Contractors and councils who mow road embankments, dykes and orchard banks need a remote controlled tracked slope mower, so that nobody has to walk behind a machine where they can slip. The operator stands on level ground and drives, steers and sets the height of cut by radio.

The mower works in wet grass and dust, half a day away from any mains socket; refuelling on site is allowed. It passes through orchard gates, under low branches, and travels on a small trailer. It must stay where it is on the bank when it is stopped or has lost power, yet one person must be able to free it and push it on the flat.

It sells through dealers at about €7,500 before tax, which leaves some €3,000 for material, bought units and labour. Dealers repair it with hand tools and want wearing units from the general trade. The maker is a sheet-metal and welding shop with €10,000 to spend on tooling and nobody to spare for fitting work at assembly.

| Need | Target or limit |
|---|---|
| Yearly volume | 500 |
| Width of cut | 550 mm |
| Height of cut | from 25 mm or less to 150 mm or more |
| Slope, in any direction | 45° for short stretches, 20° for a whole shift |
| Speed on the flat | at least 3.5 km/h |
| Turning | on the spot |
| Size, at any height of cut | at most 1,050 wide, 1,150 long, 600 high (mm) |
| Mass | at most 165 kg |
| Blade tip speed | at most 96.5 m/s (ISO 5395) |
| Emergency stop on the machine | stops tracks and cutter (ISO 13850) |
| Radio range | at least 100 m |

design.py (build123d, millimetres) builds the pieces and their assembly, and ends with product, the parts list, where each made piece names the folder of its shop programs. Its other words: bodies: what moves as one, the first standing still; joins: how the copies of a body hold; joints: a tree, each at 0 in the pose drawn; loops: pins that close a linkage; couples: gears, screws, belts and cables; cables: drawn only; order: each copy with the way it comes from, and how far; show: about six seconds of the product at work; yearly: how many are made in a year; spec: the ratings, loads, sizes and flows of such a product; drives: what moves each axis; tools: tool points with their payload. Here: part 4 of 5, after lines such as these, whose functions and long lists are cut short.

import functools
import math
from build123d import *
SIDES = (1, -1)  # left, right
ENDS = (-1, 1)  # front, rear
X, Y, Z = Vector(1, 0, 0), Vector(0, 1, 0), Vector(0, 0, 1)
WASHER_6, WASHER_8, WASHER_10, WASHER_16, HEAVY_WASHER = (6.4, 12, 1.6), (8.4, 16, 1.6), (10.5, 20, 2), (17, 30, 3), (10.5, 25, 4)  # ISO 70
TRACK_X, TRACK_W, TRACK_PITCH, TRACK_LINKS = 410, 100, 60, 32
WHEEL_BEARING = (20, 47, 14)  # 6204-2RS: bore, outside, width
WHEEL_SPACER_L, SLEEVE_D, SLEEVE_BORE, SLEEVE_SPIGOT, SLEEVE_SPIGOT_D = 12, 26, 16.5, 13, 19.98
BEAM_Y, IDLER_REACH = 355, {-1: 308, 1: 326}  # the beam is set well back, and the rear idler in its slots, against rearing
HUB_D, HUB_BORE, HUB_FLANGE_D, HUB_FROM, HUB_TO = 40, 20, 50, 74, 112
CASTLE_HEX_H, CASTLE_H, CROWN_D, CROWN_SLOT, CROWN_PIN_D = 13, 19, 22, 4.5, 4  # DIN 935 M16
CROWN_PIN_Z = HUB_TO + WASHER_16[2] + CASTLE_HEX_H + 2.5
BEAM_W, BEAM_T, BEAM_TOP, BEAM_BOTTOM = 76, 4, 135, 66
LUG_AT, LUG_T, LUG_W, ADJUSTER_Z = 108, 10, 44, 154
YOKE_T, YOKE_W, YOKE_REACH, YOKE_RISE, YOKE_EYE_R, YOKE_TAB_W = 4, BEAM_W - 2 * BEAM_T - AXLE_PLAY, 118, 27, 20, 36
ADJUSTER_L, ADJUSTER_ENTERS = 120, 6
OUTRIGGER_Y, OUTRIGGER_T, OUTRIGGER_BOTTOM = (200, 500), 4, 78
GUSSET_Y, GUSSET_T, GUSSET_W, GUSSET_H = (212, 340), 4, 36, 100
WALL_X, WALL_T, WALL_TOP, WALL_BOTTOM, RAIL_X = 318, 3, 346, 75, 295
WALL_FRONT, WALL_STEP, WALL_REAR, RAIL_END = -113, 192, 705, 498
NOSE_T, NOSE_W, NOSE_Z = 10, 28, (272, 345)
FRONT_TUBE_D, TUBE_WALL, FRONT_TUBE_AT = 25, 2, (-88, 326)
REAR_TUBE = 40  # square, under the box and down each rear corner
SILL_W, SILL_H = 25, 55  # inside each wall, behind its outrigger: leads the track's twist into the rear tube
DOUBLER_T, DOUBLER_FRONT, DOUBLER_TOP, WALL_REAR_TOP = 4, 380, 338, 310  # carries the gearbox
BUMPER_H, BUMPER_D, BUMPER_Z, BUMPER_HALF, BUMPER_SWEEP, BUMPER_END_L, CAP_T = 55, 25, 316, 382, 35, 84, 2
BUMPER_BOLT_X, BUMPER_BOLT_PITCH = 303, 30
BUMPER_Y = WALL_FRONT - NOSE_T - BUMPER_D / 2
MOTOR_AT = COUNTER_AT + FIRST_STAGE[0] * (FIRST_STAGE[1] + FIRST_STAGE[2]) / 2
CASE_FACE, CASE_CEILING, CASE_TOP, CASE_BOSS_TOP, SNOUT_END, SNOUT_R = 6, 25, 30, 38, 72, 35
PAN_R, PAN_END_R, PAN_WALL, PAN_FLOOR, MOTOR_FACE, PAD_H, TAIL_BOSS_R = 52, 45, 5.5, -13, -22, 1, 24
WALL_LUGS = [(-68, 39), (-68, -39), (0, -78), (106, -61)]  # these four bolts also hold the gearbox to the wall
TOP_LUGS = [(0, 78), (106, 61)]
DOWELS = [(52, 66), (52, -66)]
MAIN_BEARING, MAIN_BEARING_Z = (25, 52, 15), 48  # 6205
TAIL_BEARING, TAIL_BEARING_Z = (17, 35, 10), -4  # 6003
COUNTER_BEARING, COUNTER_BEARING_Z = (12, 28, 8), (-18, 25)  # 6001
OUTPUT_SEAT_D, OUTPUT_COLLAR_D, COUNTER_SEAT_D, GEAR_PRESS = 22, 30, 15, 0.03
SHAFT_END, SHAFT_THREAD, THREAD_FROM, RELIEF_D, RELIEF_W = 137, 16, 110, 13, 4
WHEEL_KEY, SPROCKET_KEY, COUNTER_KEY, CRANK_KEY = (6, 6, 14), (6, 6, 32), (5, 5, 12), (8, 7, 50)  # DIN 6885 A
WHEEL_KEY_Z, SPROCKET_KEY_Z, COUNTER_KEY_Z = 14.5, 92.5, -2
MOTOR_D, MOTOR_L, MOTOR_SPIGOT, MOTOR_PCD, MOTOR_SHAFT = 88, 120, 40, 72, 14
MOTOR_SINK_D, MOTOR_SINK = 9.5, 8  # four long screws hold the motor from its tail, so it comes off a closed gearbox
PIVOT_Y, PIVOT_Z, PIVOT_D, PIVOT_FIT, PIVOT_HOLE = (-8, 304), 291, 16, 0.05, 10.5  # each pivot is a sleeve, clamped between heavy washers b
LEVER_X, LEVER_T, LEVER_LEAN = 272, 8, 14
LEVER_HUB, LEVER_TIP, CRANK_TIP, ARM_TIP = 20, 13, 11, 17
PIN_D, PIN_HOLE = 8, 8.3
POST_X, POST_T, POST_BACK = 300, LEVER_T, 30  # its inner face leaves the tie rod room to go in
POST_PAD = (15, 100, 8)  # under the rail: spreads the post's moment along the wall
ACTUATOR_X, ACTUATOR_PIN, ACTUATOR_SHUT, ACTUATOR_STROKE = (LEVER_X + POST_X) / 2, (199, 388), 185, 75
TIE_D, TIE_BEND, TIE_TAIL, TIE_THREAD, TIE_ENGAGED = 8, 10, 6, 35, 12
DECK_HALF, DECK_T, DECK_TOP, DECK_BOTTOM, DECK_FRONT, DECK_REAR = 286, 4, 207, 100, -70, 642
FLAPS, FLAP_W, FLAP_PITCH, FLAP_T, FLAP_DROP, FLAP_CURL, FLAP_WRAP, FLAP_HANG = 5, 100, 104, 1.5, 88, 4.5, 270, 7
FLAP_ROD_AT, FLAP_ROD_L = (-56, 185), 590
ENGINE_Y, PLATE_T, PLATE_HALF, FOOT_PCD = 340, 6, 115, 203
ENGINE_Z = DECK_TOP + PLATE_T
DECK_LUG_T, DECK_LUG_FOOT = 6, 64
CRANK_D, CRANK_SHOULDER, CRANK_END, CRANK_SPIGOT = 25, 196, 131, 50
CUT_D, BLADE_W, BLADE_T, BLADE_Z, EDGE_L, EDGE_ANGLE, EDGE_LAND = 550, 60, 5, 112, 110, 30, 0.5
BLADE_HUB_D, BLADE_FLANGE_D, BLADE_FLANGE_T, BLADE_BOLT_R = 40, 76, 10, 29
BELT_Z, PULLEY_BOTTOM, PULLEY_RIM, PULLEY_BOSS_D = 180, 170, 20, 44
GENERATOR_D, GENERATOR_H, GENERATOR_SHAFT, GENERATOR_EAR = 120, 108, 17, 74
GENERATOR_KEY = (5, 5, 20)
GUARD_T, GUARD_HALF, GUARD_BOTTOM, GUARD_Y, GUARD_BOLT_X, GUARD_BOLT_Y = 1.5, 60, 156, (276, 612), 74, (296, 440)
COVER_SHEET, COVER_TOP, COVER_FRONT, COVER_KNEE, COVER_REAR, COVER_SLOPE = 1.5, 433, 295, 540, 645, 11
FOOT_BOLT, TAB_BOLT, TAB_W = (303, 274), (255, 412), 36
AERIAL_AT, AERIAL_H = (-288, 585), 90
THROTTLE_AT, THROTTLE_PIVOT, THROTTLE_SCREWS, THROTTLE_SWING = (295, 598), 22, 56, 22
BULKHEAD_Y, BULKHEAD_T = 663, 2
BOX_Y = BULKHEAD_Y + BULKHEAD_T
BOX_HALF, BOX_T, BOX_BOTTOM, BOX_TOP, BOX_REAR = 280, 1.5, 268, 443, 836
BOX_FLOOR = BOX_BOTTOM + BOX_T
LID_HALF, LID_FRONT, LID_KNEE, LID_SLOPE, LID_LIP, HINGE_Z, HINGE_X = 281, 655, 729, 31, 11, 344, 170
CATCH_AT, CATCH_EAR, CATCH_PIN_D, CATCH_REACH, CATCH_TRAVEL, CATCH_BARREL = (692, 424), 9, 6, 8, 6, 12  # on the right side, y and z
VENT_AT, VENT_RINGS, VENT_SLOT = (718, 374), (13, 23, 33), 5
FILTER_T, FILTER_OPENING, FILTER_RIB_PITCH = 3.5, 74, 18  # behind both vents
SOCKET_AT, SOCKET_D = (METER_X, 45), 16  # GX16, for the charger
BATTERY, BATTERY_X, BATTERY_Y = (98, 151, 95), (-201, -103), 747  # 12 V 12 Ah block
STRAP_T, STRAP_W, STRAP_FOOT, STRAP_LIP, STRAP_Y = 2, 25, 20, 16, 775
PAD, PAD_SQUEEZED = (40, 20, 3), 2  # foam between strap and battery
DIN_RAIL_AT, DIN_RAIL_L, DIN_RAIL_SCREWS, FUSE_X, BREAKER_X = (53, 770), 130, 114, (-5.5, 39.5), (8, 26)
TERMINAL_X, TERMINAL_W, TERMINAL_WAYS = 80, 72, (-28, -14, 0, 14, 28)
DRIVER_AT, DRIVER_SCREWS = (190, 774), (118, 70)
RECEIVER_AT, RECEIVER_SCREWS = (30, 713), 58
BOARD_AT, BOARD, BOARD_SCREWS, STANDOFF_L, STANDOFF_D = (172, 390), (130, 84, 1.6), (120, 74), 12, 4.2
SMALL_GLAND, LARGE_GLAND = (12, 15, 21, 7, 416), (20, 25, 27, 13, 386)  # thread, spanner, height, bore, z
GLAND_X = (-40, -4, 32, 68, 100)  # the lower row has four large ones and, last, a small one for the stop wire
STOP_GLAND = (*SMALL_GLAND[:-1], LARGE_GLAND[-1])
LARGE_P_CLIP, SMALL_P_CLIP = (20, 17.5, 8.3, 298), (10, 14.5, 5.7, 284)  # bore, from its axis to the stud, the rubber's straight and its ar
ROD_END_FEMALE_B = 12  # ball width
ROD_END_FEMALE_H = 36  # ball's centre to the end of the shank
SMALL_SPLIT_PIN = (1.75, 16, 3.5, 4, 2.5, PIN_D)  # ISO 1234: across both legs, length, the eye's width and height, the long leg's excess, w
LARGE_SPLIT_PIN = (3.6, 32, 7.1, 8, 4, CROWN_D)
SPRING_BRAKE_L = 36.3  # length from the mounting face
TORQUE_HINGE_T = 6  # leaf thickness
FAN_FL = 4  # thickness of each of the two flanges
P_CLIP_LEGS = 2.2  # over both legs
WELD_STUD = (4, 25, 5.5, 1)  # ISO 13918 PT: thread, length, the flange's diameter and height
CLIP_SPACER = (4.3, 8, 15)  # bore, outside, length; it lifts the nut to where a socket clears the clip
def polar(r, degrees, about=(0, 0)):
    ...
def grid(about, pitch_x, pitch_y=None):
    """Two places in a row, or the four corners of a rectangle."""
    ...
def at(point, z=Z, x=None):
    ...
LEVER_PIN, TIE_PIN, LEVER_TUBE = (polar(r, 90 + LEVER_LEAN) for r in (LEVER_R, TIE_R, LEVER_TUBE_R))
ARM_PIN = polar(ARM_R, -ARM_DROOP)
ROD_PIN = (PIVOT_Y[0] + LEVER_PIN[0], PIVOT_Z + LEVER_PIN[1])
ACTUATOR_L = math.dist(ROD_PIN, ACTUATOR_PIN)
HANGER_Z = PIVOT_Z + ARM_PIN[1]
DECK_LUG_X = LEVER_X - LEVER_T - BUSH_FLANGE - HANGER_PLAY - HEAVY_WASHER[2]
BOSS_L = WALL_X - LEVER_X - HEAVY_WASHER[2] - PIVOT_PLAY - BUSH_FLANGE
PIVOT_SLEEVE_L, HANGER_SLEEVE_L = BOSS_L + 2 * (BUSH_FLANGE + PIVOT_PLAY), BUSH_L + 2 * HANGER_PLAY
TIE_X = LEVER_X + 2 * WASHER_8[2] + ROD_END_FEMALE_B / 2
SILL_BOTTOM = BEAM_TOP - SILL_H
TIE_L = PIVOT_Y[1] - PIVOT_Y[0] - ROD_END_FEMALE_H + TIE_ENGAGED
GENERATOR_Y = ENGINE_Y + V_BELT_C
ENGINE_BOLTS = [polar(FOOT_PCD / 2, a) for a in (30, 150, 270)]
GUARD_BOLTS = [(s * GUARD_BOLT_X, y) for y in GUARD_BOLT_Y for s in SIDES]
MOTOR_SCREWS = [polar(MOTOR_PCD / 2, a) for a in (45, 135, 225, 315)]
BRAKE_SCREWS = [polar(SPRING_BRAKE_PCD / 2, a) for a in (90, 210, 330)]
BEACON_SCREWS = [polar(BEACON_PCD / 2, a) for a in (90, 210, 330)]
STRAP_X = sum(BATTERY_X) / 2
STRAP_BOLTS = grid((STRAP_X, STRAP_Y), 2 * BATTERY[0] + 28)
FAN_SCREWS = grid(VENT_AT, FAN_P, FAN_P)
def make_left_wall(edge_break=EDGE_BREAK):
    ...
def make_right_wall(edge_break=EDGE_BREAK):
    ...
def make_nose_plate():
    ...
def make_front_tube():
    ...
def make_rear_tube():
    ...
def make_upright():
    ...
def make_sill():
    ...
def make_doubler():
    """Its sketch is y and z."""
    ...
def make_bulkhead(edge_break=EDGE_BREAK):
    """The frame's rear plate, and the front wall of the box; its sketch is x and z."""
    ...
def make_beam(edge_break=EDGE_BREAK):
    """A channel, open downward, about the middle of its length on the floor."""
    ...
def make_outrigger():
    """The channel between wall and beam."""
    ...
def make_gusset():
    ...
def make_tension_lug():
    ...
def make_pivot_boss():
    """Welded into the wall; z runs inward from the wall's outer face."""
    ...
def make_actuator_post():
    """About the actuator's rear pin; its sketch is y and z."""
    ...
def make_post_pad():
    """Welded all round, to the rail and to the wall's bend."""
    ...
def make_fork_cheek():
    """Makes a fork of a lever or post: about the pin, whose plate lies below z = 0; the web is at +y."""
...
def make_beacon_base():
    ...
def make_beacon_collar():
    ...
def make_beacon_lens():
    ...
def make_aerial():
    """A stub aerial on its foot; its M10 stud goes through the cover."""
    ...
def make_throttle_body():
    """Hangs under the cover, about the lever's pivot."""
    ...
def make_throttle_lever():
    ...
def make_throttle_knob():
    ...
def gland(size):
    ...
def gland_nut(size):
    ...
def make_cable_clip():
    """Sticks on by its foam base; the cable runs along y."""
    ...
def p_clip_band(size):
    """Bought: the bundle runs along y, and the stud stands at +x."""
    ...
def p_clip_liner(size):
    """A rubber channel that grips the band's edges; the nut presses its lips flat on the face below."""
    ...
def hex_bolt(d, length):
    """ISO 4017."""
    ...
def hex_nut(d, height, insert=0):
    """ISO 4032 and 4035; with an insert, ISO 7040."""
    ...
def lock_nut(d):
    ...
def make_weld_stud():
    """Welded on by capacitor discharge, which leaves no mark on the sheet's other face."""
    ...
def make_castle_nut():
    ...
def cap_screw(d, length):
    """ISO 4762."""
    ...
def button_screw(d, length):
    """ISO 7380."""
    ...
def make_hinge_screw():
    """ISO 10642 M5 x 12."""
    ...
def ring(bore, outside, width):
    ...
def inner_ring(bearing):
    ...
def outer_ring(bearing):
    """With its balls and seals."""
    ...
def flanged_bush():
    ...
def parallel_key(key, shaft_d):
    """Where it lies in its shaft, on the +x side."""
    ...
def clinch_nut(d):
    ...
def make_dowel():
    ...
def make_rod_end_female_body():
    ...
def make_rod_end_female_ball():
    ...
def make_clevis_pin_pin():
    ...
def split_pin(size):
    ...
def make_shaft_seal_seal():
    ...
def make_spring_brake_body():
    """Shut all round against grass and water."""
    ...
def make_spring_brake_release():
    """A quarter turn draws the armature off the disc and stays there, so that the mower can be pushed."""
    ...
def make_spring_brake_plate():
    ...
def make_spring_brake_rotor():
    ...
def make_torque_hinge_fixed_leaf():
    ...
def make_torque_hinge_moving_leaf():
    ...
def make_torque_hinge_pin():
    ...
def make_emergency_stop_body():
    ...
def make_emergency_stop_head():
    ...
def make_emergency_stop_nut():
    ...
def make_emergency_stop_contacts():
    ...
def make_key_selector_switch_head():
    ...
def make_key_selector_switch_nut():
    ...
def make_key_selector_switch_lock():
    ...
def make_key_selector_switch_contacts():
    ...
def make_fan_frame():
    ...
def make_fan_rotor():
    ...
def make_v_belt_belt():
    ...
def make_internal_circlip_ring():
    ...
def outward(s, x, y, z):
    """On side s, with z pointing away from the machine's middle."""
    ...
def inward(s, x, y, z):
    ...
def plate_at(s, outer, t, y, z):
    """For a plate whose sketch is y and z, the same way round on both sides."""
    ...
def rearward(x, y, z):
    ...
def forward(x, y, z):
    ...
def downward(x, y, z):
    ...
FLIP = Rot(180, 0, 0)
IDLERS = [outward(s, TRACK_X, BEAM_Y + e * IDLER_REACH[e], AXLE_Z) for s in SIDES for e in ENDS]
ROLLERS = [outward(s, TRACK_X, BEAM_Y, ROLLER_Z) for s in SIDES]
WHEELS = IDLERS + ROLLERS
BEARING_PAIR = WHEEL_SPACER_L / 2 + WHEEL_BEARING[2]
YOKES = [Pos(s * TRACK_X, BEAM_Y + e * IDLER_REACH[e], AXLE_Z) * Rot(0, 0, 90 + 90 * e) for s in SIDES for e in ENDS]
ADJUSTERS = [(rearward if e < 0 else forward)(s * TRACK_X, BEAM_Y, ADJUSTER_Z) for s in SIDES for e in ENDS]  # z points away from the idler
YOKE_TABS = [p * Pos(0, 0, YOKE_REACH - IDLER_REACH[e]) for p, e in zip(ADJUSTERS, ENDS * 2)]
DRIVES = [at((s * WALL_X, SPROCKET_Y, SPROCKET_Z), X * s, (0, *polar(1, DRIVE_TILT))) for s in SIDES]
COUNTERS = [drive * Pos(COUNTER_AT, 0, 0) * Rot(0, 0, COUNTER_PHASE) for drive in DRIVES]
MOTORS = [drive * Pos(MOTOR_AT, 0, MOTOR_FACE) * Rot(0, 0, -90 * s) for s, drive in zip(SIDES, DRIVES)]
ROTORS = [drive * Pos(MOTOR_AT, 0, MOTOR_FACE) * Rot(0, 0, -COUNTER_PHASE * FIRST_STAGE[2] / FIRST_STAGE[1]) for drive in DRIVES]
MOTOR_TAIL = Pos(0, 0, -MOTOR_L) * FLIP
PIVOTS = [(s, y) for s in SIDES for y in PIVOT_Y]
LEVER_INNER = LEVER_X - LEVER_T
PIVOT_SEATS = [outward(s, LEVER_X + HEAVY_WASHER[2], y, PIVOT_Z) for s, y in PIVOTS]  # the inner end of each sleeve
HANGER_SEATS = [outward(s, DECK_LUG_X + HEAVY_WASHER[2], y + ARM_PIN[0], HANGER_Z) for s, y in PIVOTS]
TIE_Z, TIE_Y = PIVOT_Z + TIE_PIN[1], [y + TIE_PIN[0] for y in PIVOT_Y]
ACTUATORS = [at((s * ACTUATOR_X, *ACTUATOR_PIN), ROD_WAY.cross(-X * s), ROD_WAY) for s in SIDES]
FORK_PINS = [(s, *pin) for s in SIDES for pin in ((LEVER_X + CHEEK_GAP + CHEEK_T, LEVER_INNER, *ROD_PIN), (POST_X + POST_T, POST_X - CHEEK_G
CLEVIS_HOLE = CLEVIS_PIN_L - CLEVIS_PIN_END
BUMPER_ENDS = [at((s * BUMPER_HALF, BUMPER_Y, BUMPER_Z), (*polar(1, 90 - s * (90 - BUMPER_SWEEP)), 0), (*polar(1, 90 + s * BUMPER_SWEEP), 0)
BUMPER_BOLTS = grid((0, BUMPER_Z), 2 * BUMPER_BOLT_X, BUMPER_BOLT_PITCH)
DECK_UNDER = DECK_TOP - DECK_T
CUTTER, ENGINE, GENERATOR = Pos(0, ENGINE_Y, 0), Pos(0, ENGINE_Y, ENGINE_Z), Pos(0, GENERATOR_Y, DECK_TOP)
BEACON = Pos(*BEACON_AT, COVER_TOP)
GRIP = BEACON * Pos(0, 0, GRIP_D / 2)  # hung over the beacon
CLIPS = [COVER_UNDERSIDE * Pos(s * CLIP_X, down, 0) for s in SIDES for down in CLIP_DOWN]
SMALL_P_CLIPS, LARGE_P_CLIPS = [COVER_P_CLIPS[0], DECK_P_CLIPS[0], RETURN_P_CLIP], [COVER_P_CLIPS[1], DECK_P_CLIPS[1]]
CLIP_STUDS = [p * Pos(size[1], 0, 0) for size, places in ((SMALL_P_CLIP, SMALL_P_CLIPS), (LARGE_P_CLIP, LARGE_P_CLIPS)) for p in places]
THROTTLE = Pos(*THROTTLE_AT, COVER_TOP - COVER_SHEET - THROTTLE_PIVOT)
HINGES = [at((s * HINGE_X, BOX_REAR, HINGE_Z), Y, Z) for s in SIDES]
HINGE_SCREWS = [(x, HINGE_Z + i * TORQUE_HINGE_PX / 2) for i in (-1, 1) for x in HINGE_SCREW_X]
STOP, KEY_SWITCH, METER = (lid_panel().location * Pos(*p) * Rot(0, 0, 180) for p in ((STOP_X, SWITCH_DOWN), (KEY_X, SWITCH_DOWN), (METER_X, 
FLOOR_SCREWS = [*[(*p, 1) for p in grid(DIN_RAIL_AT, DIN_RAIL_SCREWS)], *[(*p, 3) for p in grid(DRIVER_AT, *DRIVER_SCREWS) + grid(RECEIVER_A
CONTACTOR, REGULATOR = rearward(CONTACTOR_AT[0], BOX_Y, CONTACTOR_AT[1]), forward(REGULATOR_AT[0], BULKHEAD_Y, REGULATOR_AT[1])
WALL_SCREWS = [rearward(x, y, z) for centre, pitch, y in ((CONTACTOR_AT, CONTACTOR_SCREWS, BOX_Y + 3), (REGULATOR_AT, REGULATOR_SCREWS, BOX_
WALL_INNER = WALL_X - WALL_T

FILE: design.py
CONTROL_BOARD = rearward(BOARD_AT[0], BULKHEAD_Y + STANDOFF_L, BOARD_AT[1])
FILTERS = [inward(s, BOX_HALF - BOX_T, *VENT_AT) for s in SIDES]
FAN = FILTERS[0] * Pos(0, 0, FILTER_T)
CATCH, SOCKET = outward(-1, LID_HALF + 2 * BOX_T, *CATCH_AT), lid_panel().location * Pos(*SOCKET_AT)
SMALL_GLANDS = [*[(x, SMALL_GLAND[-1]) for x in GLAND_X], (GLAND_X[4], STOP_GLAND[-1])]


def copies(piece, places):
    return [place * piece for place in places]


if __name__ == "__main__":
    assembly = Compound(children=[
        Location() * make_left_wall(),  # Left wall-1
        Location() * make_right_wall(),  # Right wall-1
        *copies(make_nose_plate(), [forward(s * BUMPER_BOLT_X, WALL_FRONT, BUMPER_Z) for s in SIDES]),  # Nose plate
        at((0, *FRONT_TUBE_AT), X, Y) * make_front_tube(),  # Front tube-1
        at((0, BOX_Y + REAR_TUBE / 2, BOX_BOTTOM - REAR_TUBE / 2), X, Y) * make_rear_tube(),  # Rear tube-1
        *copies(make_upright(), [Pos(s * (WALL_INNER - REAR_TUBE / 2), BOX_Y + REAR_TUBE / 2, SILL_BOTTOM) for s in SIDES]),  # Upright
        *copies(make_sill(), [rearward(s * (WALL_INNER - SILL_W / 2), OUTRIGGER_Y[0], BEAM_TOP - SILL_H / 2) for s in SIDES]),  # Sill
        *copies(make_doubler(), [plate_at(s, WALL_INNER, DOUBLER_T, 0, 0) for s in SIDES]),  # Doubler
        forward(0, BOX_Y, 0) * make_bulkhead(),  # Bulkhead-1
        Location() * make_box(),  # Box-1
        *copies(make_beam(), [Pos(s * TRACK_X, BEAM_Y, 0) for s in SIDES]),  # Track beam
        *copies(make_outrigger(), [Pos(s * (WALL_X + TRACK_X - BEAM_W / 2) / 2, sum(OUTRIGGER_Y) / 2, BEAM_TOP) for s in SIDES]),  # Outrigger
        *copies(make_gusset(), [at((s * WALL_X, y, BEAM_TOP), -Y * s, X * s) for s in SIDES for y in GUSSET_Y]),  # Gusset
        *copies(make_tension_lug(), [p * Pos(0, 0, -LUG_AT - LUG_T) for p in ADJUSTERS]),  # Tension lug
        *copies(make_pivot_boss(), [inward(s, WALL_X, y, PIVOT_Z) for s, y in PIVOTS]),  # Pivot boss
        *copies(make_actuator_post(), [plate_at(s, POST_X + POST_T, POST_T, *ACTUATOR_PIN) for s in SIDES]),  # Actuator post
        *copies(make_post_pad(), [downward(s * (WALL_INNER - WALL_T - POST_PAD[0] / 2), ACTUATOR_PIN[0] + (POST_BACK - LEVER_TIP) / 2, WALL_TOP - WALL_T) for s in SIDES]),  # Post pad
        *copies(make_fork_cheek(), [at((s * POST_X, *ACTUATOR_PIN), -X * s, Z * s) for s in SIDES] + [at((s * LEVER_X, *ROD_PIN), X * s, Vector(0, *polar(1, LEVER_LEAN - 90)).cross(X * s)) for s in SIDES]),  # Fork cheek
        at((0, BUMPER_Y, BUMPER_Z), X, Y) * make_bumper_bar(),  # Bumper bar-1
        *copies(make_bumper_end(), BUMPER_ENDS),  # Bumper end
        *copies(make_bumper_cap(), [p * Pos(0, 0, BUMPER_END_L) for p in BUMPER_ENDS]),  # Bumper cap
        *copies(make_crush_tube(), [forward(x, BUMPER_Y + BUMPER_D / 2, z) for x, z in BUMPER_BOLTS]),  # Crush tube
        *copies(ring(*WASHER_10), [forward(x, BUMPER_Y - BUMPER_D / 2, z) for x, z in BUMPER_BOLTS]),  # Bumper washer
        *copies(hex_bolt(10, 40), [forward(x, BUMPER_Y - BUMPER_D / 2 - WASHER_10[2], z) for x, z in BUMPER_BOLTS]),  # Bumper bolt

        *copies(make_track(), [Pos(s * TRACK_X, 0, 0) for s in SIDES]),  # Track
        *copies(make_idler(), IDLERS),  # Idler
        *copies(make_roller(), ROLLERS),  # Roller
        *copies(outer_ring(WHEEL_BEARING), [p * Pos(0, 0, z) for p in WHEELS for z in (-BEARING_PAIR, WHEEL_SPACER_L / 2)]),  # Wheel bearing outer
        *copies(inner_ring(WHEEL_BEARING), [p * Pos(0, 0, z) for p in WHEELS for z in (-BEARING_PAIR, WHEEL_SPACER_L / 2)]),  # Wheel bearing inner
        *copies(make_bearing_spacer(), WHEELS),  # Bearing spacer
        *copies(make_internal_circlip_ring(), [p * Pos(0, 0, BEARING_PAIR) for p in WHEELS]),  # Wheel circlip
        *copies(make_idler_sleeve(), [p * way * Pos(0, 0, BEARING_PAIR) for p in IDLERS for way in (Location(), FLIP)]),  # Idler sleeve
        *copies(make_roller_sleeve(), [p * way * Pos(0, 0, BEARING_PAIR) for p in ROLLERS for way in (Location(), FLIP)]),  # Roller sleeve
        *copies(hex_bolt(16, 100), [p * Pos(0, 0, BEAM_W / 2) * Rot(0, 0, 30) for p in WHEELS]),  # Axle bolt
        *copies(lock_nut(16), [p * FLIP * Pos(0, 0, BEAM_W / 2) for p in WHEELS]),  # Axle nut
        *copies(make_yoke_plate(), [p * forward(0, YOKE_REACH, 0) for p in YOKES]),  # Yoke plate
        *copies(make_yoke_cheek(), [p * at((s * (YOKE_W - YOKE_T) / 2, 0, 0), X, Y) for p in YOKES for s in SIDES]),  # Yoke cheek
        *copies(hex_bolt(10, ADJUSTER_L), [p * Pos(0, 0, ADJUSTER_L - ADJUSTER_ENTERS) for p in YOKE_TABS]),  # Adjuster screw
        *copies(hex_nut(10, 8.4), [p * Pos(0, 0, -LUG_AT) for p in ADJUSTERS]),  # Adjuster lock nut
        *copies(lock_nut(10), YOKE_TABS),  # Adjuster thrust nut

        *copies(make_gear_cover(), DRIVES),  # Gear cover
        *copies(make_gear_case(), DRIVES),  # Gear case
        *copies(make_dowel(), [p * Pos(u, v, 1) for p in DRIVES for u, v in DOWELS]),  # Case dowel
        *copies(hex_bolt(8, 20), [p * Pos(u, s * v, 0) * FLIP for s, p in zip(SIDES, DRIVES) for u, v in TOP_LUGS]),  # Case bolt
        *copies(ring(*WASHER_8), [p * Pos(u, s * v, -WALL_T - DOUBLER_T) * FLIP for s, p in zip(SIDES, DRIVES) for u, v in WALL_LUGS]),  # Mounting washer
        *copies(hex_bolt(8, 30), [p * Pos(u, s * v, -WALL_T - DOUBLER_T - WASHER_8[2]) * FLIP for s, p in zip(SIDES, DRIVES) for u, v in WALL_LUGS]),  # Mounting bolt
        *copies(outer_ring(MAIN_BEARING), [p * Pos(0, 0, MAIN_BEARING_Z) for p in DRIVES]),  # Main bearing outer
        *copies(inner_ring(MAIN_BEARING), [p * Pos(0, 0, MAIN_BEARING_Z) for p in DRIVES]),  # Main bearing inner
        *copies(outer_ring(TAIL_BEARING), [p * Pos(0, 0, TAIL_BEARING_Z) for p in DRIVES]),  # Tail bearing outer
        *copies(inner_ring(TAIL_BEARING), [p * Pos(0, 0, TAIL_BEARING_Z) for p in DRIVES]),  # Tail bearing inner
        *copies(outer_ring(COUNTER_BEARING), [p * Pos(0, 0, z) for p in COUNTERS for z in COUNTER_BEARING_Z]),  # Counter bearing outer
        *copies(inner_ring(COUNTER_BEARING), [p * Pos(0, 0, z) for p in COUNTERS for z in COUNTER_BEARING_Z]),  # Counter bearing inner
        *copies(make_shaft_seal_seal(), [p * Pos(0, 0, SNOUT_END) * FLIP for p in DRIVES]),  # Shaft seal
        *copies(make_output_shaft(), DRIVES),  # Output shaft
        *copies(make_output_wheel(), DRIVES),  # Output wheel
        *copies(parallel_key(WHEEL_KEY, OUTPUT_SEAT_D), [p * Pos(0, 0, WHEEL_KEY_Z) for p in DRIVES]),  # Wheel key
        *copies(make_countershaft(), COUNTERS),  # Countershaft
        *copies(make_counter_wheel(), COUNTERS),  # Counter wheel
        *copies(parallel_key(COUNTER_KEY, COUNTER_SEAT_D), [p * Pos(0, 0, COUNTER_KEY_Z) for p in COUNTERS]),  # Counter key
        *copies(make_motor_stator(), MOTORS),  # Motor stator
        *copies(make_motor_rotor(), ROTORS),  # Motor rotor
        *copies(cap_screw(5, MOTOR_L), [p * Pos(x, y, MOTOR_SINK - MOTOR_L) * FLIP for p in MOTORS for x, y in MOTOR_SCREWS]),  # Motor screw
        *copies(make_spring_brake_body(), [p * MOTOR_TAIL for p in MOTORS]),  # Brake body
        *copies(make_spring_brake_plate(), [p * MOTOR_TAIL for p in MOTORS]),  # Brake plate
        *copies(make_spring_brake_rotor(), [p * MOTOR_TAIL for p in ROTORS]),  # Brake disc
        *copies(make_spring_brake_release(), [p * MOTOR_TAIL for p in MOTORS]),  # Brake release
        *copies(cap_screw(4, 45), [p * MOTOR_TAIL * Pos(x, y, SPRING_BRAKE_L) for p in MOTORS for x, y in BRAKE_SCREWS]),  # Brake screw
        *copies(make_sprocket(), [p * Pos(0, 0, TRACK_X - WALL_X) for p in DRIVES]),  # Sprocket
        *copies(make_sprocket_hub(), DRIVES),  # Sprocket hub
        *copies(parallel_key(SPROCKET_KEY, HUB_BORE), [p * Pos(0, 0, SPROCKET_KEY_Z) for p in DRIVES]),  # Sprocket key
        *copies(ring(*WASHER_16), [p * Pos(0, 0, HUB_TO) for p in DRIVES]),  # Sprocket washer
        *copies(make_castle_nut(), [p * Pos(0, 0, HUB_TO + WASHER_16[2]) * Rot(0, 0, 30) for p in DRIVES]),  # Sprocket nut
        *copies(split_pin(LARGE_SPLIT_PIN), [p * at((CROWN_D / 2, 0, CROWN_PIN_Z), X, Y) for p in DRIVES]),  # Sprocket split pin

        *copies(make_front_lever(), [plate_at(s, LEVER_X, LEVER_T, PIVOT_Y[0], PIVOT_Z) for s in SIDES]),  # Front lever
        at((0, PIVOT_Y[0] + LEVER_TUBE[0], PIVOT_Z + LEVER_TUBE[1]), X, Y) * make_lever_tube(),  # Lever tube-1
        *copies(make_rear_crank(), [plate_at(s, LEVER_X, LEVER_T, PIVOT_Y[1], PIVOT_Z) for s in SIDES]),  # Rear crank
        *copies(flanged_bush(), [p for s, y in PIVOTS for p in (outward(s, WALL_X, y, PIVOT_Z), inward(s, WALL_X - BOSS_L, y, PIVOT_Z))]),  # Pivot bush
        *copies(make_pivot_sleeve(), PIVOT_SEATS),  # Pivot sleeve
        *copies(ring(*HEAVY_WASHER), [p * way for p in PIVOT_SEATS for way in (FLIP, Pos(0, 0, PIVOT_SLEEVE_L), FLIP * Pos(0, 0, HEAVY_WASHER[2] + LEVER_T))]),  # Pivot washer
        *copies(cap_screw(10, 80), [p * Pos(0, 0, PIVOT_SLEEVE_L + HEAVY_WASHER[2]) for p in PIVOT_SEATS]),  # Pivot screw
        *copies(lock_nut(10), [inward(s, LEVER_INNER - HEAVY_WASHER[2], y, PIVOT_Z) for s, y in PIVOTS]),  # Pivot nut
        *copies(flanged_bush(), [inward(s, LEVER_INNER, y + ARM_PIN[0], HANGER_Z) for s, y in PIVOTS]),  # Arm bush
        *copies(make_hanger_sleeve(), HANGER_SEATS),  # Hanger sleeve
        *copies(ring(*HEAVY_WASHER), [p * way for p in HANGER_SEATS for way in (FLIP, Pos(0, 0, HANGER_SLEEVE_L))]),  # Hanger washer
        *copies(hex_bolt(10, 40), [p * FLIP * Pos(0, 0, HEAVY_WASHER[2] + DECK_LUG_T) for p in HANGER_SEATS]),  # Hanger screw
        *copies(lock_nut(10), [p * Pos(0, 0, HANGER_SLEEVE_L + HEAVY_WASHER[2]) for p in HANGER_SEATS]),  # Hanger nut
        *copies(make_tie_rod(), [at((s * TIE_X, TIE_Y[0], TIE_Z), Z * s, X * s) for s in SIDES]),  # Tie rod
        *copies(ring(*WASHER_8), [inward(s, LEVER_INNER, TIE_Y[0], TIE_Z) for s in SIDES]),  # Tie washer
        *copies(split_pin(SMALL_SPLIT_PIN), [at((s * (TIE_X - TIE_PIN_HOLE), TIE_Y[0], TIE_Z + TIE_D / 2), Z, Y) for s in SIDES]),  # Tie split pin
        *copies(hex_nut(8, 4), [forward(s * TIE_X, TIE_Y[1] - ROD_END_FEMALE_H, TIE_Z) for s in SIDES]),  # Tie lock nut
        *copies(make_rod_end_female_body(), [at((s * TIE_X, TIE_Y[1], TIE_Z), Y, Z) for s in SIDES]),  # Rod end
        *copies(make_rod_end_female_ball(), [at((s * TIE_X, TIE_Y[1], TIE_Z), Y, Z) for s in SIDES]),  # Rod end ball
        *copies(ring(*WASHER_8), [outward(s, LEVER_X + k * WASHER_8[2], TIE_Y[1], TIE_Z) for s in SIDES for k in (0, 1)]),  # Rod end washer
        *copies(button_screw(8, 35), [outward(s, TIE_X + ROD_END_FEMALE_B / 2, TIE_Y[1], TIE_Z) for s in SIDES]),  # Rod end screw
        *copies(lock_nut(8), [inward(s, LEVER_INNER, TIE_Y[1], TIE_Z) for s in SIDES]),  # Rod end nut
        *copies(make_actuator_case(), ACTUATORS),  # Actuator case
        *copies(make_actuator_cap(), ACTUATORS),  # Actuator cap
        *copies(make_actuator_rod(), [p * Pos(ACTUATOR_L, 0, 0) for p in ACTUATORS]),  # Actuator rod
        *copies(make_clevis_pin_pin(), [outward(s, head, y, z) for s, head, _, y, z in FORK_PINS]),  # Clevis pin
        *copies(ring(*WASHER_8), [inward(s, face, y, z) for s, _, face, y, z in FORK_PINS]),  # Clevis washer
        *copies(split_pin(SMALL_SPLIT_PIN), [at((s * (head - CLEVIS_HOLE), y, z + PIN_D / 2), Z, Y) for s, head, _, y, z in FORK_PINS]),  # Clevis split pin

        Location() * make_deck(),  # Deck-1
        Pos(0, ENGINE_Y, DECK_TOP) * make_engine_plate(),  # Engine plate-1
        *copies(make_deck_lug(), [plate_at(s, DECK_LUG_X, DECK_LUG_T, y + ARM_PIN[0], HANGER_Z) for s, y in PIVOTS]),  # Deck lug
        *copies(make_flap(), [forward((k - (FLAPS - 1) / 2) * FLAP_PITCH, *FLAP_ROD_AT) * Rot(-FLAP_HANG, 0, 0) for k in range(FLAPS)]),  # Flap
        at((0, *FLAP_ROD_AT), X, Z) * make_flap_rod(),  # Flap rod-1
        *copies(make_flap_spacer(), [inward(s, DECK_HALF - DECK_T, *FLAP_ROD_AT) for s in SIDES]),  # Flap spacer
        *copies(ring(*WASHER_8), [outward(s, DECK_HALF, *FLAP_ROD_AT) for s in SIDES]),  # Flap washer
        *copies(split_pin(SMALL_SPLIT_PIN), [at((s * FLAP_PIN_X, FLAP_ROD_AT[0], FLAP_ROD_AT[1] + PIN_D / 2), Z, Y) for s in SIDES]),  # Flap split pin
        ENGINE * make_engine_block(),  # Engine block-1
        ENGINE * make_crankshaft(),  # Crankshaft-1
        ENGINE * make_engine_shroud(),  # Engine shroud-1
        ENGINE * make_recoil_starter(),  # Recoil starter-1
        ENGINE * make_air_cleaner(),  # Air cleaner-1
        ENGINE * make_carburettor(),  # Carburettor-1
        ENGINE * make_valve_cover(),  # Valve cover-1
        ENGINE * make_muffler(),  # Muffler-1
        ENGINE * make_plug_cap(),  # Plug cap-1
        ENGINE * make_fuel_tank(),  # Fuel tank-1
        ENGINE * make_starter_motor(),  # Starter motor-1
        ENGINE * make_dipstick(),  # Dipstick-1
        *copies(hex_bolt(8, 25), [downward(x, ENGINE_Y + y, DECK_UNDER) for x, y in ENGINE_BOLTS]),  # Engine bolt
        Pos(0, ENGINE_Y, PULLEY_BOTTOM - 4) * parallel_key(CRANK_KEY, CRANK_D),  # Crank key-1
        CUTTER * make_engine_pulley(),  # Engine pulley-1
        CUTTER * make_blade_hub(),  # Blade hub-1
        Pos(0, ENGINE_Y, BLADE_Z) * Rot(0, 0, 90) * make_blade(),  # Blade-1
        downward(0, ENGINE_Y, BLADE_Z) * hex_bolt(10, 40),  # Crank bolt-1
        *copies(hex_bolt(8, 16), [downward(0, ENGINE_Y + i * BLADE_BOLT_R, BLADE_Z) for i in ENDS]),  # Blade bolt
        GENERATOR * make_generator_body(),  # Generator body-1
        GENERATOR * make_generator_shaft(),  # Generator shaft-1
        *copies(ring(*WASHER_8), [downward(s * GENERATOR_EAR, GENERATOR_Y, DECK_UNDER) for s in SIDES]),  # Generator washer
        *copies(hex_bolt(8, 20), [downward(s * GENERATOR_EAR, GENERATOR_Y, DECK_UNDER - WASHER_8[2]) for s in SIDES]),  # Generator bolt
        Pos(0, GENERATOR_Y, BELT_Z + 4) * parallel_key(GENERATOR_KEY, GENERATOR_SHAFT),  # Generator key-1
        Pos(0, GENERATOR_Y, 0) * make_generator_pulley(),  # Generator pulley-1
        downward(0, GENERATOR_Y, PULLEY_BOTTOM) * ring(6.6, 22, 2),  # Pulley washer-1
        downward(0, GENERATOR_Y, PULLEY_BOTTOM - 2) * hex_bolt(6, 16),  # Pulley bolt-1
        at((0, GENERATOR_Y, BELT_Z), Z, -Y) * make_v_belt_belt(),  # V-belt-1
        Location() * make_belt_guard(),  # Belt guard-1
        *copies(hex_bolt(5, 10), [downward(x, y, DECK_UNDER - GUARD_T) for x, y in GUARD_BOLTS]),  # Guard bolt

        Location() * make_top_cover(),  # Top cover-1
        *copies(ring(*WASHER_6), [Pos(s * FOOT_BOLT[0], FOOT_BOLT[1], WALL_TOP + COVER_SHEET) for s in SIDES]),  # Cover washer
        *copies(hex_bolt(6, 16), [Pos(s * FOOT_BOLT[0], FOOT_BOLT[1], WALL_TOP + COVER_SHEET + WASHER_6[2]) for s in SIDES]),  # Cover bolt
        *copies(hex_bolt(6, 12), [rearward(s * TAB_BOLT[0], BOX_Y, TAB_BOLT[1]) for s in SIDES]),  # Tab bolt
        *copies(lock_nut(6), [downward(s * FOOT_BOLT[0], FOOT_BOLT[1], WALL_TOP - WALL_T) for s in SIDES]),  # Cover nut
        *copies(clinch_nut(6), [forward(s * TAB_BOLT[0], BULKHEAD_Y - COVER_SHEET, TAB_BOLT[1]) for s in SIDES]),  # Tab nut
        *copies(make_cable_clip(), CLIPS),  # Cable clip
        *copies(make_weld_stud(), CLIP_STUDS),  # Clip stud
        *copies(p_clip_band(SMALL_P_CLIP), SMALL_P_CLIPS),  # Small P-clip band
        *copies(p_clip_liner(SMALL_P_CLIP), SMALL_P_CLIPS),  # Small P-clip liner
        *copies(p_clip_band(LARGE_P_CLIP), LARGE_P_CLIPS),  # Large P-clip band
        *copies(p_clip_liner(LARGE_P_CLIP), LARGE_P_CLIPS),  # Large P-clip liner
        *copies(ring(*CLIP_SPACER), [p * Pos(0, 0, P_CLIP_LEGS) for p in CLIP_STUDS]),  # Clip spacer

        *copies(lock_nut(4), [p * Pos(0, 0, P_CLIP_LEGS + CLIP_SPACER[2]) * Rot(0, 0, 30) for p in CLIP_STUDS]),  # Clip nut
        GRIP * make_starter_grip(),  # Starter grip-1
        BEACON * make_beacon_base(),  # Beacon base-1
        BEACON * make_beacon_collar(),  # Beacon collar-1
        BEACON * make_beacon_lens(),  # Beacon lens-1
        *copies(button_screw(4, 10), [BEACON * downward(x, y, -COVER_SHEET) for x, y in BEACON_SCREWS]),  # Beacon screw
        Pos(*AERIAL_AT, COVER_TOP) * make_aerial(),  # Aerial-1
        downward(*AERIAL_AT, COVER_TOP - COVER_SHEET) * hex_nut(10, 5),  # Aerial nut-1
        THROTTLE * make_throttle_body(),  # Throttle body-1
        THROTTLE * make_throttle_lever(),  # Throttle lever-1
        THROTTLE * make_throttle_knob(),  # Throttle knob-1
        *copies(button_screw(5, 12), [Pos(THROTTLE_AT[0], THROTTLE_AT[1] + i * THROTTLE_SCREWS / 2, COVER_TOP) for i in ENDS]),  # Throttle screw
        Location() * make_lid(),  # Lid-1
        Location() * make_lid_seal(),  # Lid seal-1
        Pos(0, BOX_REAR - BOX_T, HINGE_Z) * make_seam_seal(),  # Seam seal-1
        CATCH * make_catch_barrel(),  # Catch barrel-1
        CATCH * make_catch_pin(),  # Catch pin-1
        *copies(make_torque_hinge_fixed_leaf(), HINGES),  # Hinge fixed leaf
        *copies(make_torque_hinge_moving_leaf(), HINGES),  # Hinge moving leaf
        *copies(make_torque_hinge_pin(), HINGES),  # Hinge pin
        *copies(make_hinge_screw(), [rearward(x, BOX_REAR + TORQUE_HINGE_T + 0.3, z) for x, z in HINGE_SCREWS]),  # Hinge screw
        *copies(clinch_nut(5), [forward(x, BOX_REAR - BOX_T, z) for x, z in HINGE_SCREWS]),  # Hinge nut
        STOP * make_emergency_stop_body(),  # Stop button body-1
        STOP * make_emergency_stop_head(),  # Stop button head-1
        STOP * make_emergency_stop_nut(),  # Stop button nut-1
        STOP * make_emergency_stop_contacts(),  # Stop button contacts-1
        KEY_SWITCH * make_key_selector_switch_head(),  # Key switch head-1
        KEY_SWITCH * make_key_selector_switch_lock(),  # Key switch lock-1
        KEY_SWITCH * make_key_selector_switch_nut(),  # Key switch nut-1
        KEY_SWITCH * make_key_selector_switch_contacts(),  # Key switch contacts-1
        METER * make_meter(),  # Battery meter-1
        SOCKET * make_charging_socket(),  # Charging socket-1
        SOCKET * make_socket_nut(),  # Socket nut-1
        SOCKET * make_socket_cap(),  # Socket cap-1
        *copies(make_battery(), [Pos(x, BATTERY_Y, BOX_FLOOR) for x in BATTERY_X]),  # Battery
        Pos(STRAP_X, STRAP_Y, BOX_FLOOR) * make_battery_strap(),  # Battery strap-1
        *copies(make_battery_pad(), [Pos(x, STRAP_Y, BOX_FLOOR + BATTERY[2] + PAD_SQUEEZED) for x in BATTERY_X]),  # Battery pad
        *copies(hex_bolt(6, 12), [Pos(x, y, BOX_FLOOR + STRAP_T) for x, y in STRAP_BOLTS]),  # Strap bolt
        *copies(lock_nut(6), [downward(x, y, BOX_BOTTOM) for x, y in STRAP_BOLTS]),  # Strap nut
        Pos(*DIN_RAIL_AT, BOX_FLOOR) * make_din_rail(),  # Mounting rail-1
        *copies(make_breaker(), [Pos(x, DIN_RAIL_AT[1], BOX_FLOOR) for x in BREAKER_X]),  # Breaker
        Pos(FUSE_X[0], DIN_RAIL_AT[1], BOX_FLOOR) * make_fuse_terminal(),  # Key fuse-1
        Pos(FUSE_X[1], DIN_RAIL_AT[1], BOX_FLOOR) * make_fuse_terminal(),  # Board fuse-1
        Pos(TERMINAL_X, DIN_RAIL_AT[1], BOX_FLOOR) * make_terminal_block(),  # Terminal block-1
        Pos(*DRIVER_AT, BOX_FLOOR) * make_motor_driver(),  # Motor driver-1
        Pos(*RECEIVER_AT, BOX_FLOOR) * make_receiver(),  # Receiver-1
        *copies(button_screw(5, 12), [Pos(x, y, BOX_FLOOR + t) for x, y, t in FLOOR_SCREWS]),  # Unit screw
        *copies(button_screw(5, 16), WALL_SCREWS),  # Wall screw
        *copies(lock_nut(5), [downward(x, y, BOX_BOTTOM) for x, y, _ in FLOOR_SCREWS] + [p * FLIP * Pos(0, 0, BULKHEAD_T + 3) for p in WALL_SCREWS]),  # Unit nut
        CONTACTOR * make_contactor(),  # Contactor-1
        REGULATOR * make_regulator(),  # Regulator-1
        *copies(ring(3, STANDOFF_D, STANDOFF_L), [rearward(x, BULKHEAD_Y, z) for x, z in grid(BOARD_AT, *BOARD_SCREWS)]),  # Standoff
        CONTROL_BOARD * make_control_board(),  # Control board-1
        *copies(button_screw(3, 6), [rearward(x, BULKHEAD_Y + STANDOFF_L + BOARD[2], z) for x, z in grid(BOARD_AT, *BOARD_SCREWS)]),  # Board screw
        *copies(make_vent_filter(), FILTERS),  # Vent filter
        FAN * make_fan_frame(),  # Fan frame-1
        FAN * make_fan_rotor(),  # Fan rotor-1
        *copies(button_screw(4, 16), [outward(s, BOX_HALF, y, z) for s in SIDES for y, z in FAN_SCREWS]),  # Fan screw
        *copies(lock_nut(4), [inward(s, BOX_HALF - BOX_T - FILTER_T - held, y, z) for s, held in zip(SIDES, (FAN_FL, 0)) for y, z in FAN_SCREWS]),  # Fan nut
        *copies(gland(SMALL_GLAND), [forward(x, BULKHEAD_Y, z) for x, z in SMALL_GLANDS]),  # Small gland
        *copies(gland_nut(SMALL_GLAND), [rearward(x, BOX_Y, z) for x, z in SMALL_GLANDS]),  # Small gland nut
        *copies(gland(LARGE_GLAND), [forward(x, BULKHEAD_Y, LARGE_GLAND[-1]) for x in GLAND_X[:4]]),  # Large gland
        *copies(gland_nut(LARGE_GLAND), [rearward(x, BOX_Y, LARGE_GLAND[-1]) for x in GLAND_X[:4]]),  # Large gland nut
    ])


# ---------------------------------------------------------------- the product

RED, GREY, BLACK, GOLD = "#e0303c paint", "#4c565e paint", "black paint", "#c9b070 zinc steel"
S235, S355 = "mild steel S235", "structural steel S355"


def made(name, material, finish, **more):
    return {name: {"folder": name.lower().replace(" ", "_"), "material": material, "finish": finish, **more}}


def thread(d, pitch, start, end, male=False):
    return {"male": male, "d": d, "pitch": pitch, "from": list(start), "to": list(end)}


def upright_threads(d, pitch, low, high, places=((0, 0),), male=False):
    return [thread(d, pitch, (x, y, low), (x, y, high), male) for x, y in places]


def standard(finish, **sizes):
    return {name.replace("_", " "): {"bought": size, "finish": finish} for name, size in sizes.items()}


def unit(bought, *parts):
    """The parts of one bought unit: name, material, finish, grams and perhaps its threads."""
    return {name: {"bought": bought, "material": material, "finish": finish, "grams": grams, **({"threads": more[0]} if more else {})} for name, material, finish, grams, *more in parts}


def n(piece, *numbers):
    return [f"{piece}-{k}" for k in numbers or (1,)]


def each(*pieces, k=1):
    return [f"{piece}-{k}" for piece in pieces]


def of(piece, k, count):
    """The copies of a piece that belong to side or wheel k, where each has so many."""
    return n(piece, *range((k - 1) * count + 1, k * count + 1))


def rings(bearing, k):
    return each(f"{bearing} bearing outer", f"{bearing} bearing inner", k=k)


def p_clip(size, k):
    return each(f"{size} P-clip band", f"{size} P-clip liner", k=k)


def pivot(k):
    """What turns with lever k."""
    return each("Pivot sleeve", "Pivot screw", "Pivot nut", "Arm bush", k=k) + of("Pivot washer", k, 3)


def put(names, way=None, travel=60):
    return {"put": names, **({"from": list(way), "travel": travel} if way else {})}


def group(name, steps, way, travel):
    return [{"group": name, "steps": steps}, put(["@" + name], way, travel)]


def hinge(name, on, point, axis=X, **more):
    return {"name": name, "type": "hinge", "on": on, "moves": name, "at": list(point), "axis": list(axis), **more}


SPLIT_PIN = {"bought": "opened split pin ISO1234 2 x 16, in 8 mm pin, zinc-plated steel", "material": "mild steel", "finish": GOLD, "grams": 0.4, "flexible": True}
PIECES = {
    **{name: entry for piece in ("Left wall", "Right wall", "Front tube", "Rear tube", "Bulkhead", "Box", "Track beam", "Outrigger", "Gusset", "Doubler", "Pivot boss", "Actuator post", "Post pad", "Fork cheek",
                                 "Yoke plate", "Yoke cheek", "Front lever", "Rear crank", "Lever tube", "Top cover", "Lid") for name, entry in made(piece, S235, RED).items()},
    **{name: entry for piece in ("Bumper bar", "Bumper end", "Bumper cap", "Deck lug", "Belt guard") for name, entry in made(piece, S235, GREY).items()},
    **made("Nose plate", S235, RED, threads=upright_threads(10, 1.5, 0, NOSE_T, [(0, i * BUMPER_BOLT_PITCH / 2) for i in ENDS])),
    **made("Tension lug", S235, RED, threads=upright_threads(10, 1.5, 0, LUG_T)),
    **made("Sill", S355, RED), **made("Upright", S355, RED), **made("Deck", S355, GREY), **made("Engine plate", S235, GREY), **made("Sprocket", S355, GREY), **made("Sprocket hub", S355, GREY),
    **made("Idler", "cast iron", GREY), **made("Roller", "cast iron", GREY),
    **{name: entry for piece in ("Idler sleeve", "Roller sleeve", "Bearing spacer", "Pivot sleeve", "Hanger sleeve") for name, entry in made(piece, "free-cutting steel 11SMnPb30", "zinc steel").items()},
    **made("Gear case", "aluminium A356", BLACK), **made("Gear cover", "aluminium A356", BLACK, threads=upright_threads(5, 0.8, MOTOR_FACE, PAN_FLOOR, [(MOTOR_AT + x, y) for x, y in MOTOR_SCREWS])),
    **{name: entry for piece in ("Output shaft", "Output wheel", "Countershaft", "Counter wheel") for name, entry in made(piece, "alloy steel 42CrMo4", "steel").items()},
    **made("Crush tube", S235, GOLD), **made("Tie rod", S355, GOLD), **made("Flap rod", S235, GOLD), **made("Flap spacer", S235, GOLD), **made("Flap", "steel DC01", "#c4ccd0 zinc steel"),
    **made("Battery strap", S235, "zinc steel"),
    **made("Engine pulley", "steel C45", "zinc steel"), **made("Generator pulley", "steel C45", "zinc steel"), **made("Blade hub", "steel C45", "zinc steel"),
    **made("Blade", "wear steel 450 HB", BLACK),
    **made("Control board", "FR4", "green"),
    # Screws in tapped holes go in with medium thread locker. Pivot and hanger screws 45 N m, axle nuts 120, crank bolt 50, sprocket nuts 50 and on to the next slot.
    **standard(GOLD, Bumper_bolt="ISO4017 M10x40", Bumper_washer="ISO7089 M10", Axle_bolt="ISO4017 M16x100", Axle_nut="ISO7040 M16", Adjuster_screw=f"ISO4017 M10x{ADJUSTER_L}", Adjuster_lock_nut="ISO4032 M10",
               Adjuster_thrust_nut="ISO7040 M10", Case_bolt="ISO4017 M8x20", Mounting_washer="ISO7089 M8", Mounting_bolt="ISO4017 M8x30", Sprocket_washer="ISO7089 M16",
               Pivot_screw="ISO4762 M10x80", Pivot_nut="ISO7040 M10", Hanger_screw="ISO4017 M10x40", Hanger_nut="ISO7040 M10",
               Tie_washer="ISO7089 M8", Tie_lock_nut="ISO4035 M8", Rod_end_washer="ISO7089 M8", Rod_end_screw="ISO7380 M8x35", Rod_end_nut="ISO7040 M8",
               Clevis_washer="ISO7089 M8", Flap_washer="ISO7089 M8", Engine_bolt="ISO4017 M8x25", Crank_bolt="ISO4017 M10x40",
               Blade_bolt="ISO4017 M8x16", Generator_washer="ISO7089 M8", Generator_bolt="ISO4017 M8x20", Pulley_bolt="ISO4017 M6x16", Guard_bolt="ISO4017 M5x10", Cover_bolt="ISO4017 M6x16",
               Cover_washer="ISO7089 M6", Cover_nut="ISO7040 M6", Tab_bolt="ISO4017 M6x12", Aerial_nut="ISO4035 M10", Strap_bolt="ISO4017 M6x12", Strap_nut="ISO7040 M6"),
    **standard("zinc steel", Motor_screw=f"ISO4762 M5x{MOTOR_L}", Brake_screw="ISO4762 M4x45", Beacon_screw="ISO7380 M4x10", Throttle_screw="ISO7380 M5x12", Hinge_screw="ISO10642 M5x12", Hinge_nut="CLINCH M5", Tab_nut="CLINCH M6",
               Unit_screw="ISO7380 M5x12", Wall_screw="ISO7380 M5x16", Unit_nut="ISO7040 M5", Standoff=f"STANDOFF M3x{STANDOFF_L}", Board_screw="ISO7380 M3x6", Fan_screw="ISO7380 M4x16", Fan_nut="ISO10511 M4"),
    **standard("steel", Case_dowel="ISO2338 5x16"),
    **{name: {"bought": "parallel key DIN 6885 A %d x %d x %d" % key, "material": "steel C45", "finish": "steel", "grams": round(math.prod(key) * 0.0073, 1)}
       for name, key in (("Wheel key", WHEEL_KEY), ("Counter key", COUNTER_KEY), ("Sprocket key", SPROCKET_KEY), ("Crank key", CRANK_KEY), ("Generator key", GENERATOR_KEY))},
    "Tie split pin": SPLIT_PIN, "Clevis split pin": SPLIT_PIN, "Flap split pin": SPLIT_PIN,
    "Sprocket split pin": {"bought": "opened split pin ISO1234 4 x 32, zinc-plated steel", "material": "mild steel", "finish": GOLD, "grams": 3.5, "set": True},  # its legs are bent apart once it is in
    "Track": {"bought": "rubber track belt 100 x 60 x 32 with steel cores and cords", "material": "rubber", "finish": "#3c3a38 rubber", "grams": 5500, "flexible": True},
    "V-belt": {"bought": "V-belt A26, 13 x 8, inside length 660", "material": "rubber", "finish": "black rubber", "grams": 72, "flexible": True},
    "Wheel circlip": {"bought": "bore circlip DIN 472 47 x 1.75, groove 49.5 x 1.85", "material": "spring steel", "finish": "blackened steel", "grams": 6.5, "flexible": True},
    **{name: entry for size, (d, *_), grams in (("Small", SMALL_GLAND, 4), ("Large", LARGE_GLAND, 12)) for name, entry in {
        **unit(f"nylon cable gland M{d} x 1.5, IP68, long thread", (f"{size} gland", "pa6", "black plastic", grams, upright_threads(d, 1.5, 0, -BULKHEAD_T - 6, male=True))),
        **unit(f"nylon gland lock nut M{d} x 1.5", (f"{size} gland nut", "pa6", "black plastic", d / 12, upright_threads(d, 1.5, 0, 5)))}.items()},
    **unit("sealed ball bearing 6204-2RS, 20 x 47 x 14", ("Wheel bearing outer", "bearing steel", "steel", 66), ("Wheel bearing inner", "bearing steel", "steel", 40)),
    **unit("sealed ball bearing 6205-2RS, 25 x 52 x 15", ("Main bearing outer", "bearing steel", "steel", 78), ("Main bearing inner", "bearing steel", "steel", 50)),
    **unit("sealed ball bearing 6003-2RS, 17 x 35 x 10", ("Tail bearing outer", "bearing steel", "steel", 25), ("Tail bearing inner", "bearing steel", "steel", 14)),
    **unit("sealed ball bearing 6001-2RS, 12 x 28 x 8", ("Counter bearing outer", "bearing steel", "steel", 14), ("Counter bearing inner", "bearing steel", "steel", 8)),
    **unit("self-adhesive cable clip 20 x 20, for 7 mm", ("Cable clip", "pa6", "black plastic", 1.4)),
    **unit("P-clip 10 mm, band 15 wide, rubber-lined steel, M6", ("Small P-clip band", "zinc steel", "zinc steel", 9.3), ("Small P-clip liner", "rubber", "black rubber", 1.5)),
    **unit("P-clip 20 mm, band 15 wide, rubber-lined steel, M6", ("Large P-clip band", "zinc steel", "zinc steel", 13.1), ("Large P-clip liner", "rubber", "black rubber", 2.8)),
    **unit("weld stud M4 x 25, ISO 13918 PT, steel 4.8, copper plated", ("Clip stud", S235, "copper plated steel", 2.04, upright_threads(WELD_STUD[0], 0.7, 2, WELD_STUD[1], male=True))),
    **unit("round spacer M4 x 15, plain, outside 8, zinc-plated steel", ("Clip spacer", "zinc steel", "zinc steel", 4.2)), **standard("zinc steel", Clip_nut="ISO10511 M4"),
    **unit("mitten grip for a recoil starter", ("Starter grip", "pp", "#5a4444 plastic", 100)),
    **unit("rotary shaft seal 25 x 40 x 7, type AS, nbr", ("Shaft seal", "rubber", "black rubber", 12)),
    **unit("large washer ISO 7094 M6, 22 x 2", ("Pulley washer", "mild steel", GOLD, 5.5)),
    **{name: {"bought": "flanged sintered bush 16 x 20 x 12, flange 24 x 2", "material": "sintered bronze SINT-A50, oil-soaked", "finish": "bronze", "grams": 11} for name in ("Pivot bush", "Arm bush")},
    **{name: {"bought": "heavy washer DIN 7349 M10, 25 x 4, 200 HV", "material": "steel", "finish": GOLD, "grams": 12.7} for name in ("Pivot washer", "Hanger washer")},
    **unit("castle nut DIN 935 M16, zinc-plated", ("Sprocket nut", "steel", GOLD, 36, upright_threads(SHAFT_THREAD, 2, 0, CASTLE_HEX_H))),
    **unit("clevis pin ISO2341 B 8 x 45, 2 mm cross hole, zinc-plated", ("Clevis pin", "free-cutting steel", GOLD, 21)),
    **unit("female rod end M8, right-hand, bore 8, 10 kN", ("Rod end", "zinc steel", GOLD, 33, upright_threads(8, 1.25, -36, -20)), ("Rod end ball", "bearing steel", "chrome", 10)),
    **unit("electric linear actuator 24 V, 1500 N, 6 mm/s, stroke 75, 185 shut, self-locking, with limit switches", ("Actuator case", "aluminium", "aluminium", 760), ("Actuator cap", "pa6", "dark grey plastic", 10),
           ("Actuator rod", "stainless steel 304", "stainless steel", 170)),
    **unit("brushless motor 24 V 550 W, 3000 rpm, 1.75 N m, Hall sensors, pinion shaft",
           ("Motor stator", "steel and copper", BLACK, 2100, upright_threads(4, 0.7, -MOTOR_L, 12 - MOTOR_L, [(x, -y) for x, y in BRAKE_SCREWS])), ("Motor rotor", "alloy steel", "steel", 800)),
    **unit("spring-applied brake 4 N m, 24 V, bore 11, 87 x 36.3, enclosed to IP65, with a latching hand release", ("Brake body", S235, "zinc steel", 660), ("Brake plate", S235, "steel", 185),
           ("Brake disc", "steel hub, aluminium disc with linings", BLACK, 80), ("Brake release", "zinc die-cast", "#c0281e paint", 40)),
    **unit("petrol engine 224 cc, 5.6 kW, vertical shaft 25 mm, 24 V electric and recoil start",
           ("Engine block", "aluminium", "#77736c paint", 9150, upright_threads(8, 1.25, 0, 16, ENGINE_BOLTS)),
           ("Crankshaft", "forged steel", "steel", 1150, upright_threads(10, 1.5, CRANK_END - ENGINE_Z, CRANK_END + 30 - ENGINE_Z)),
           ("Engine shroud", "pp", "#5a5e64 plastic", 600), ("Recoil starter", "pa6", "#4a4d52 plastic", 650), ("Air cleaner", "pp", "#62676e plastic", 350), ("Carburettor", "aluminium", "aluminium", 400),
           ("Valve cover", "steel", "#a59c94 paint", 150), ("Muffler", "steel", "#4a4648 paint", 950), ("Plug cap", "silicone", "#b0685c rubber", 30), ("Fuel tank", "hdpe", "#2c2e32 plastic", 400),
           ("Starter motor", "steel", BLACK, 1100), ("Dipstick", "pa6", "black plastic", 70)),
    **unit("permanent-magnet generator 28 V 1300 W, three-phase, shaft 17 mm", ("Generator body", "aluminium", "aluminium", 3380, upright_threads(8, 1.25, 0, 14, grid((0, 0), 2 * GENERATOR_EAR))),
           ("Generator shaft", "steel", "steel", 420, upright_threads(6, 1, PULLEY_BOTTOM + 1 - DECK_TOP, PULLEY_BOTTOM + 17 - DECK_TOP))),
    **unit("LED beacon 24 V 3 W", ("Beacon base", "abs", "black plastic", 110, upright_threads(4, 0.7, 0, 12, BEACON_SCREWS)), ("Beacon collar", "pc", "#f0a020 plastic", 20), ("Beacon lens", "pc", "white plastic", 60)),
    **unit("stub aerial 2.4 GHz on an M10 foot", ("Aerial", "brass", "#8a7468 paint", 70, upright_threads(10, 1.5, 0, -14, male=True))),
    **unit("throttle control lever with friction clamp and Bowden cable", ("Throttle body", "pa6", "grey plastic", 45, upright_threads(5, 0.8, THROTTLE_PIVOT, THROTTLE_PIVOT - 12, [(0, i * THROTTLE_SCREWS / 2) for i in ENDS])),
           ("Throttle lever", "steel", "zinc steel", 20), ("Throttle knob", "pa6", "black plastic", 10)),
    **unit("torque hinge 50 x 50, left, 1.5 N m, for M5", ("Hinge fixed leaf", "zinc die-cast", BLACK, 60), ("Hinge moving leaf", "zinc die-cast", BLACK, 49), ("Hinge pin", "stainless steel 303", "stainless steel", 11)),
    **unit("self-clinching spring plunger, pin 6, travel 6, knob 25", ("Catch barrel", "steel", "zinc steel", 12), ("Catch pin", "stainless steel 303", "black plastic", 11)),
    **unit("self-adhesive EPDM foam tape 8 x 3", ("Lid seal", "foam rubber", "black rubber", 3.5)),
    **unit("self-adhesive EPDM foam tee 18 x 4.5", ("Seam seal", "foam rubber", "black rubber", 5)),
    **unit("fan filter 80 x 80 x 3.5, with a stainless mesh of 0.5", ("Vent filter", "pa6", "black plastic", 11)),
    **unit("panel socket GX16, 2 pins, 7 A, with nut and rubber cap", ("Charging socket", "zinc alloy", "chrome", 9, upright_threads(SOCKET_D, 1, -BOX_T, 11.5 - BOX_T, male=True)),
           ("Socket nut", "brass", "chrome", 2, upright_threads(SOCKET_D, 1, 0, 2)), ("Socket cap", "rubber", "black rubber", 2)),
    **unit("emergency stop button 22 mm, 30 mm head, twist release, 1 NC and 1 NO", ("Stop button body", "pa6", "black plastic", 14, upright_threads(22, 1.5, -13, -0.5, male=True)), ("Stop button head", "pa6", "red plastic", 9),
           ("Stop button nut", "pa6", "grey plastic", 4, upright_threads(22, 1.5, -BOX_T - 6, -BOX_T)), ("Stop button contacts", "pa6", "grey plastic", 28)),
    **unit("ignition key switch for a 22 mm hole, off, on and a sprung hand-start position, 10 A, with two contact blocks", ("Key switch head", "pa6", "black plastic", 12, upright_threads(22, 1.5, -BOX_T, -16, male=True)), ("Key switch lock", "zinc alloy", "chrome", 24),
           ("Key switch nut", "pa6", "grey plastic", 2.5, upright_threads(22, 1.5, -BOX_T, -BOX_T - 5)), ("Key switch contacts", "pa6", "grey plastic", 30)),
    **unit("battery meter 24 V, snap-in", ("Battery meter", "abs", "black plastic", 20)),
    **unit("sealed lead-acid battery 12 V 12 Ah", ("Battery", "abs", "#1f5f5c plastic", 3700)),
    **unit("self-adhesive EPDM foam pad 40 x 20 x 3", ("Battery pad", "foam rubber", "black rubber", 0.4)),
    **unit("mounting rail 35 x 7.5, EN 60715", ("Mounting rail", "steel", "zinc steel", 42)),
    **unit("DC circuit breaker 63 A, one pole", ("Breaker", "pa6", "white plastic", 110)),
    **unit("fuse terminal for a top-hat rail, with a 3.15 A fuse 5 x 20", ("Key fuse", "pa6", "black plastic", 18)),
    **unit("fuse terminal for a top-hat rail, with a 10 A fuse 5 x 20", ("Board fuse", "pa6", "black plastic", 18)),
    **unit("distribution terminal block 125 A, two poles of five ways", ("Terminal block", "pa6", "grey plastic", 150)),
    **unit("brushless motor driver 24 V, 2 x 40 A, 2 x 60 A peak, with an enable input that also feeds its brake outputs", ("Motor driver", "aluminium", BLACK, 600)),
    **unit("radio receiver 2.4 GHz, 5 V, serial output", ("Receiver", "abs", "black plastic", 25)),
    **unit("DC contactor 120 A, coil 24 V 4 W", ("Contactor", "pa6", "black plastic", 160)),
    **unit("rectifier and charging regulator 28 V 45 A", ("Regulator", "aluminium", "aluminium", 320)),
    **unit("axial fan 80 x 80 x 25, 24 V 2.4 W, 64 m3/h", ("Fan frame", "pbt, glass-filled", "black plastic", 44), ("Fan rotor", "pbt, glass-filled", "dark grey plastic", 30)),
}
PIECES["Tie rod"]["threads"] = [thread(TIE_D, 1.25, (0, TIE_L, 0), (0, TIE_L - TIE_THREAD, 0), male=True)]

HANDS = [(1, 1, "left"), (2, -1, "right")]  # copy number, side, name
WHEEL_NAMES = ["left front idler", "left rear idler", "right front idler", "right rear idler", "left roller", "right roller"]
WHEEL_COPIES = n("Idler", 1, 2, 3, 4) + n("Roller", 1, 2)
ENGINE_PARTS = each("Engine block", "Engine shroud", "Recoil starter", "Air cleaner", "Carburettor", "Valve cover", "Muffler", "Plug cap", "Fuel tank", "Starter motor", "Dipstick")
STOP_PARTS, KEY_PARTS, CATCH_PARTS = each("Stop button body", "Stop button head"), each("Key switch head", "Key switch lock"), each("Catch barrel", "Catch pin")
RAIL_UNITS = n("Breaker", 1, 2) + each("Key fuse", "Board fuse", "Terminal block")
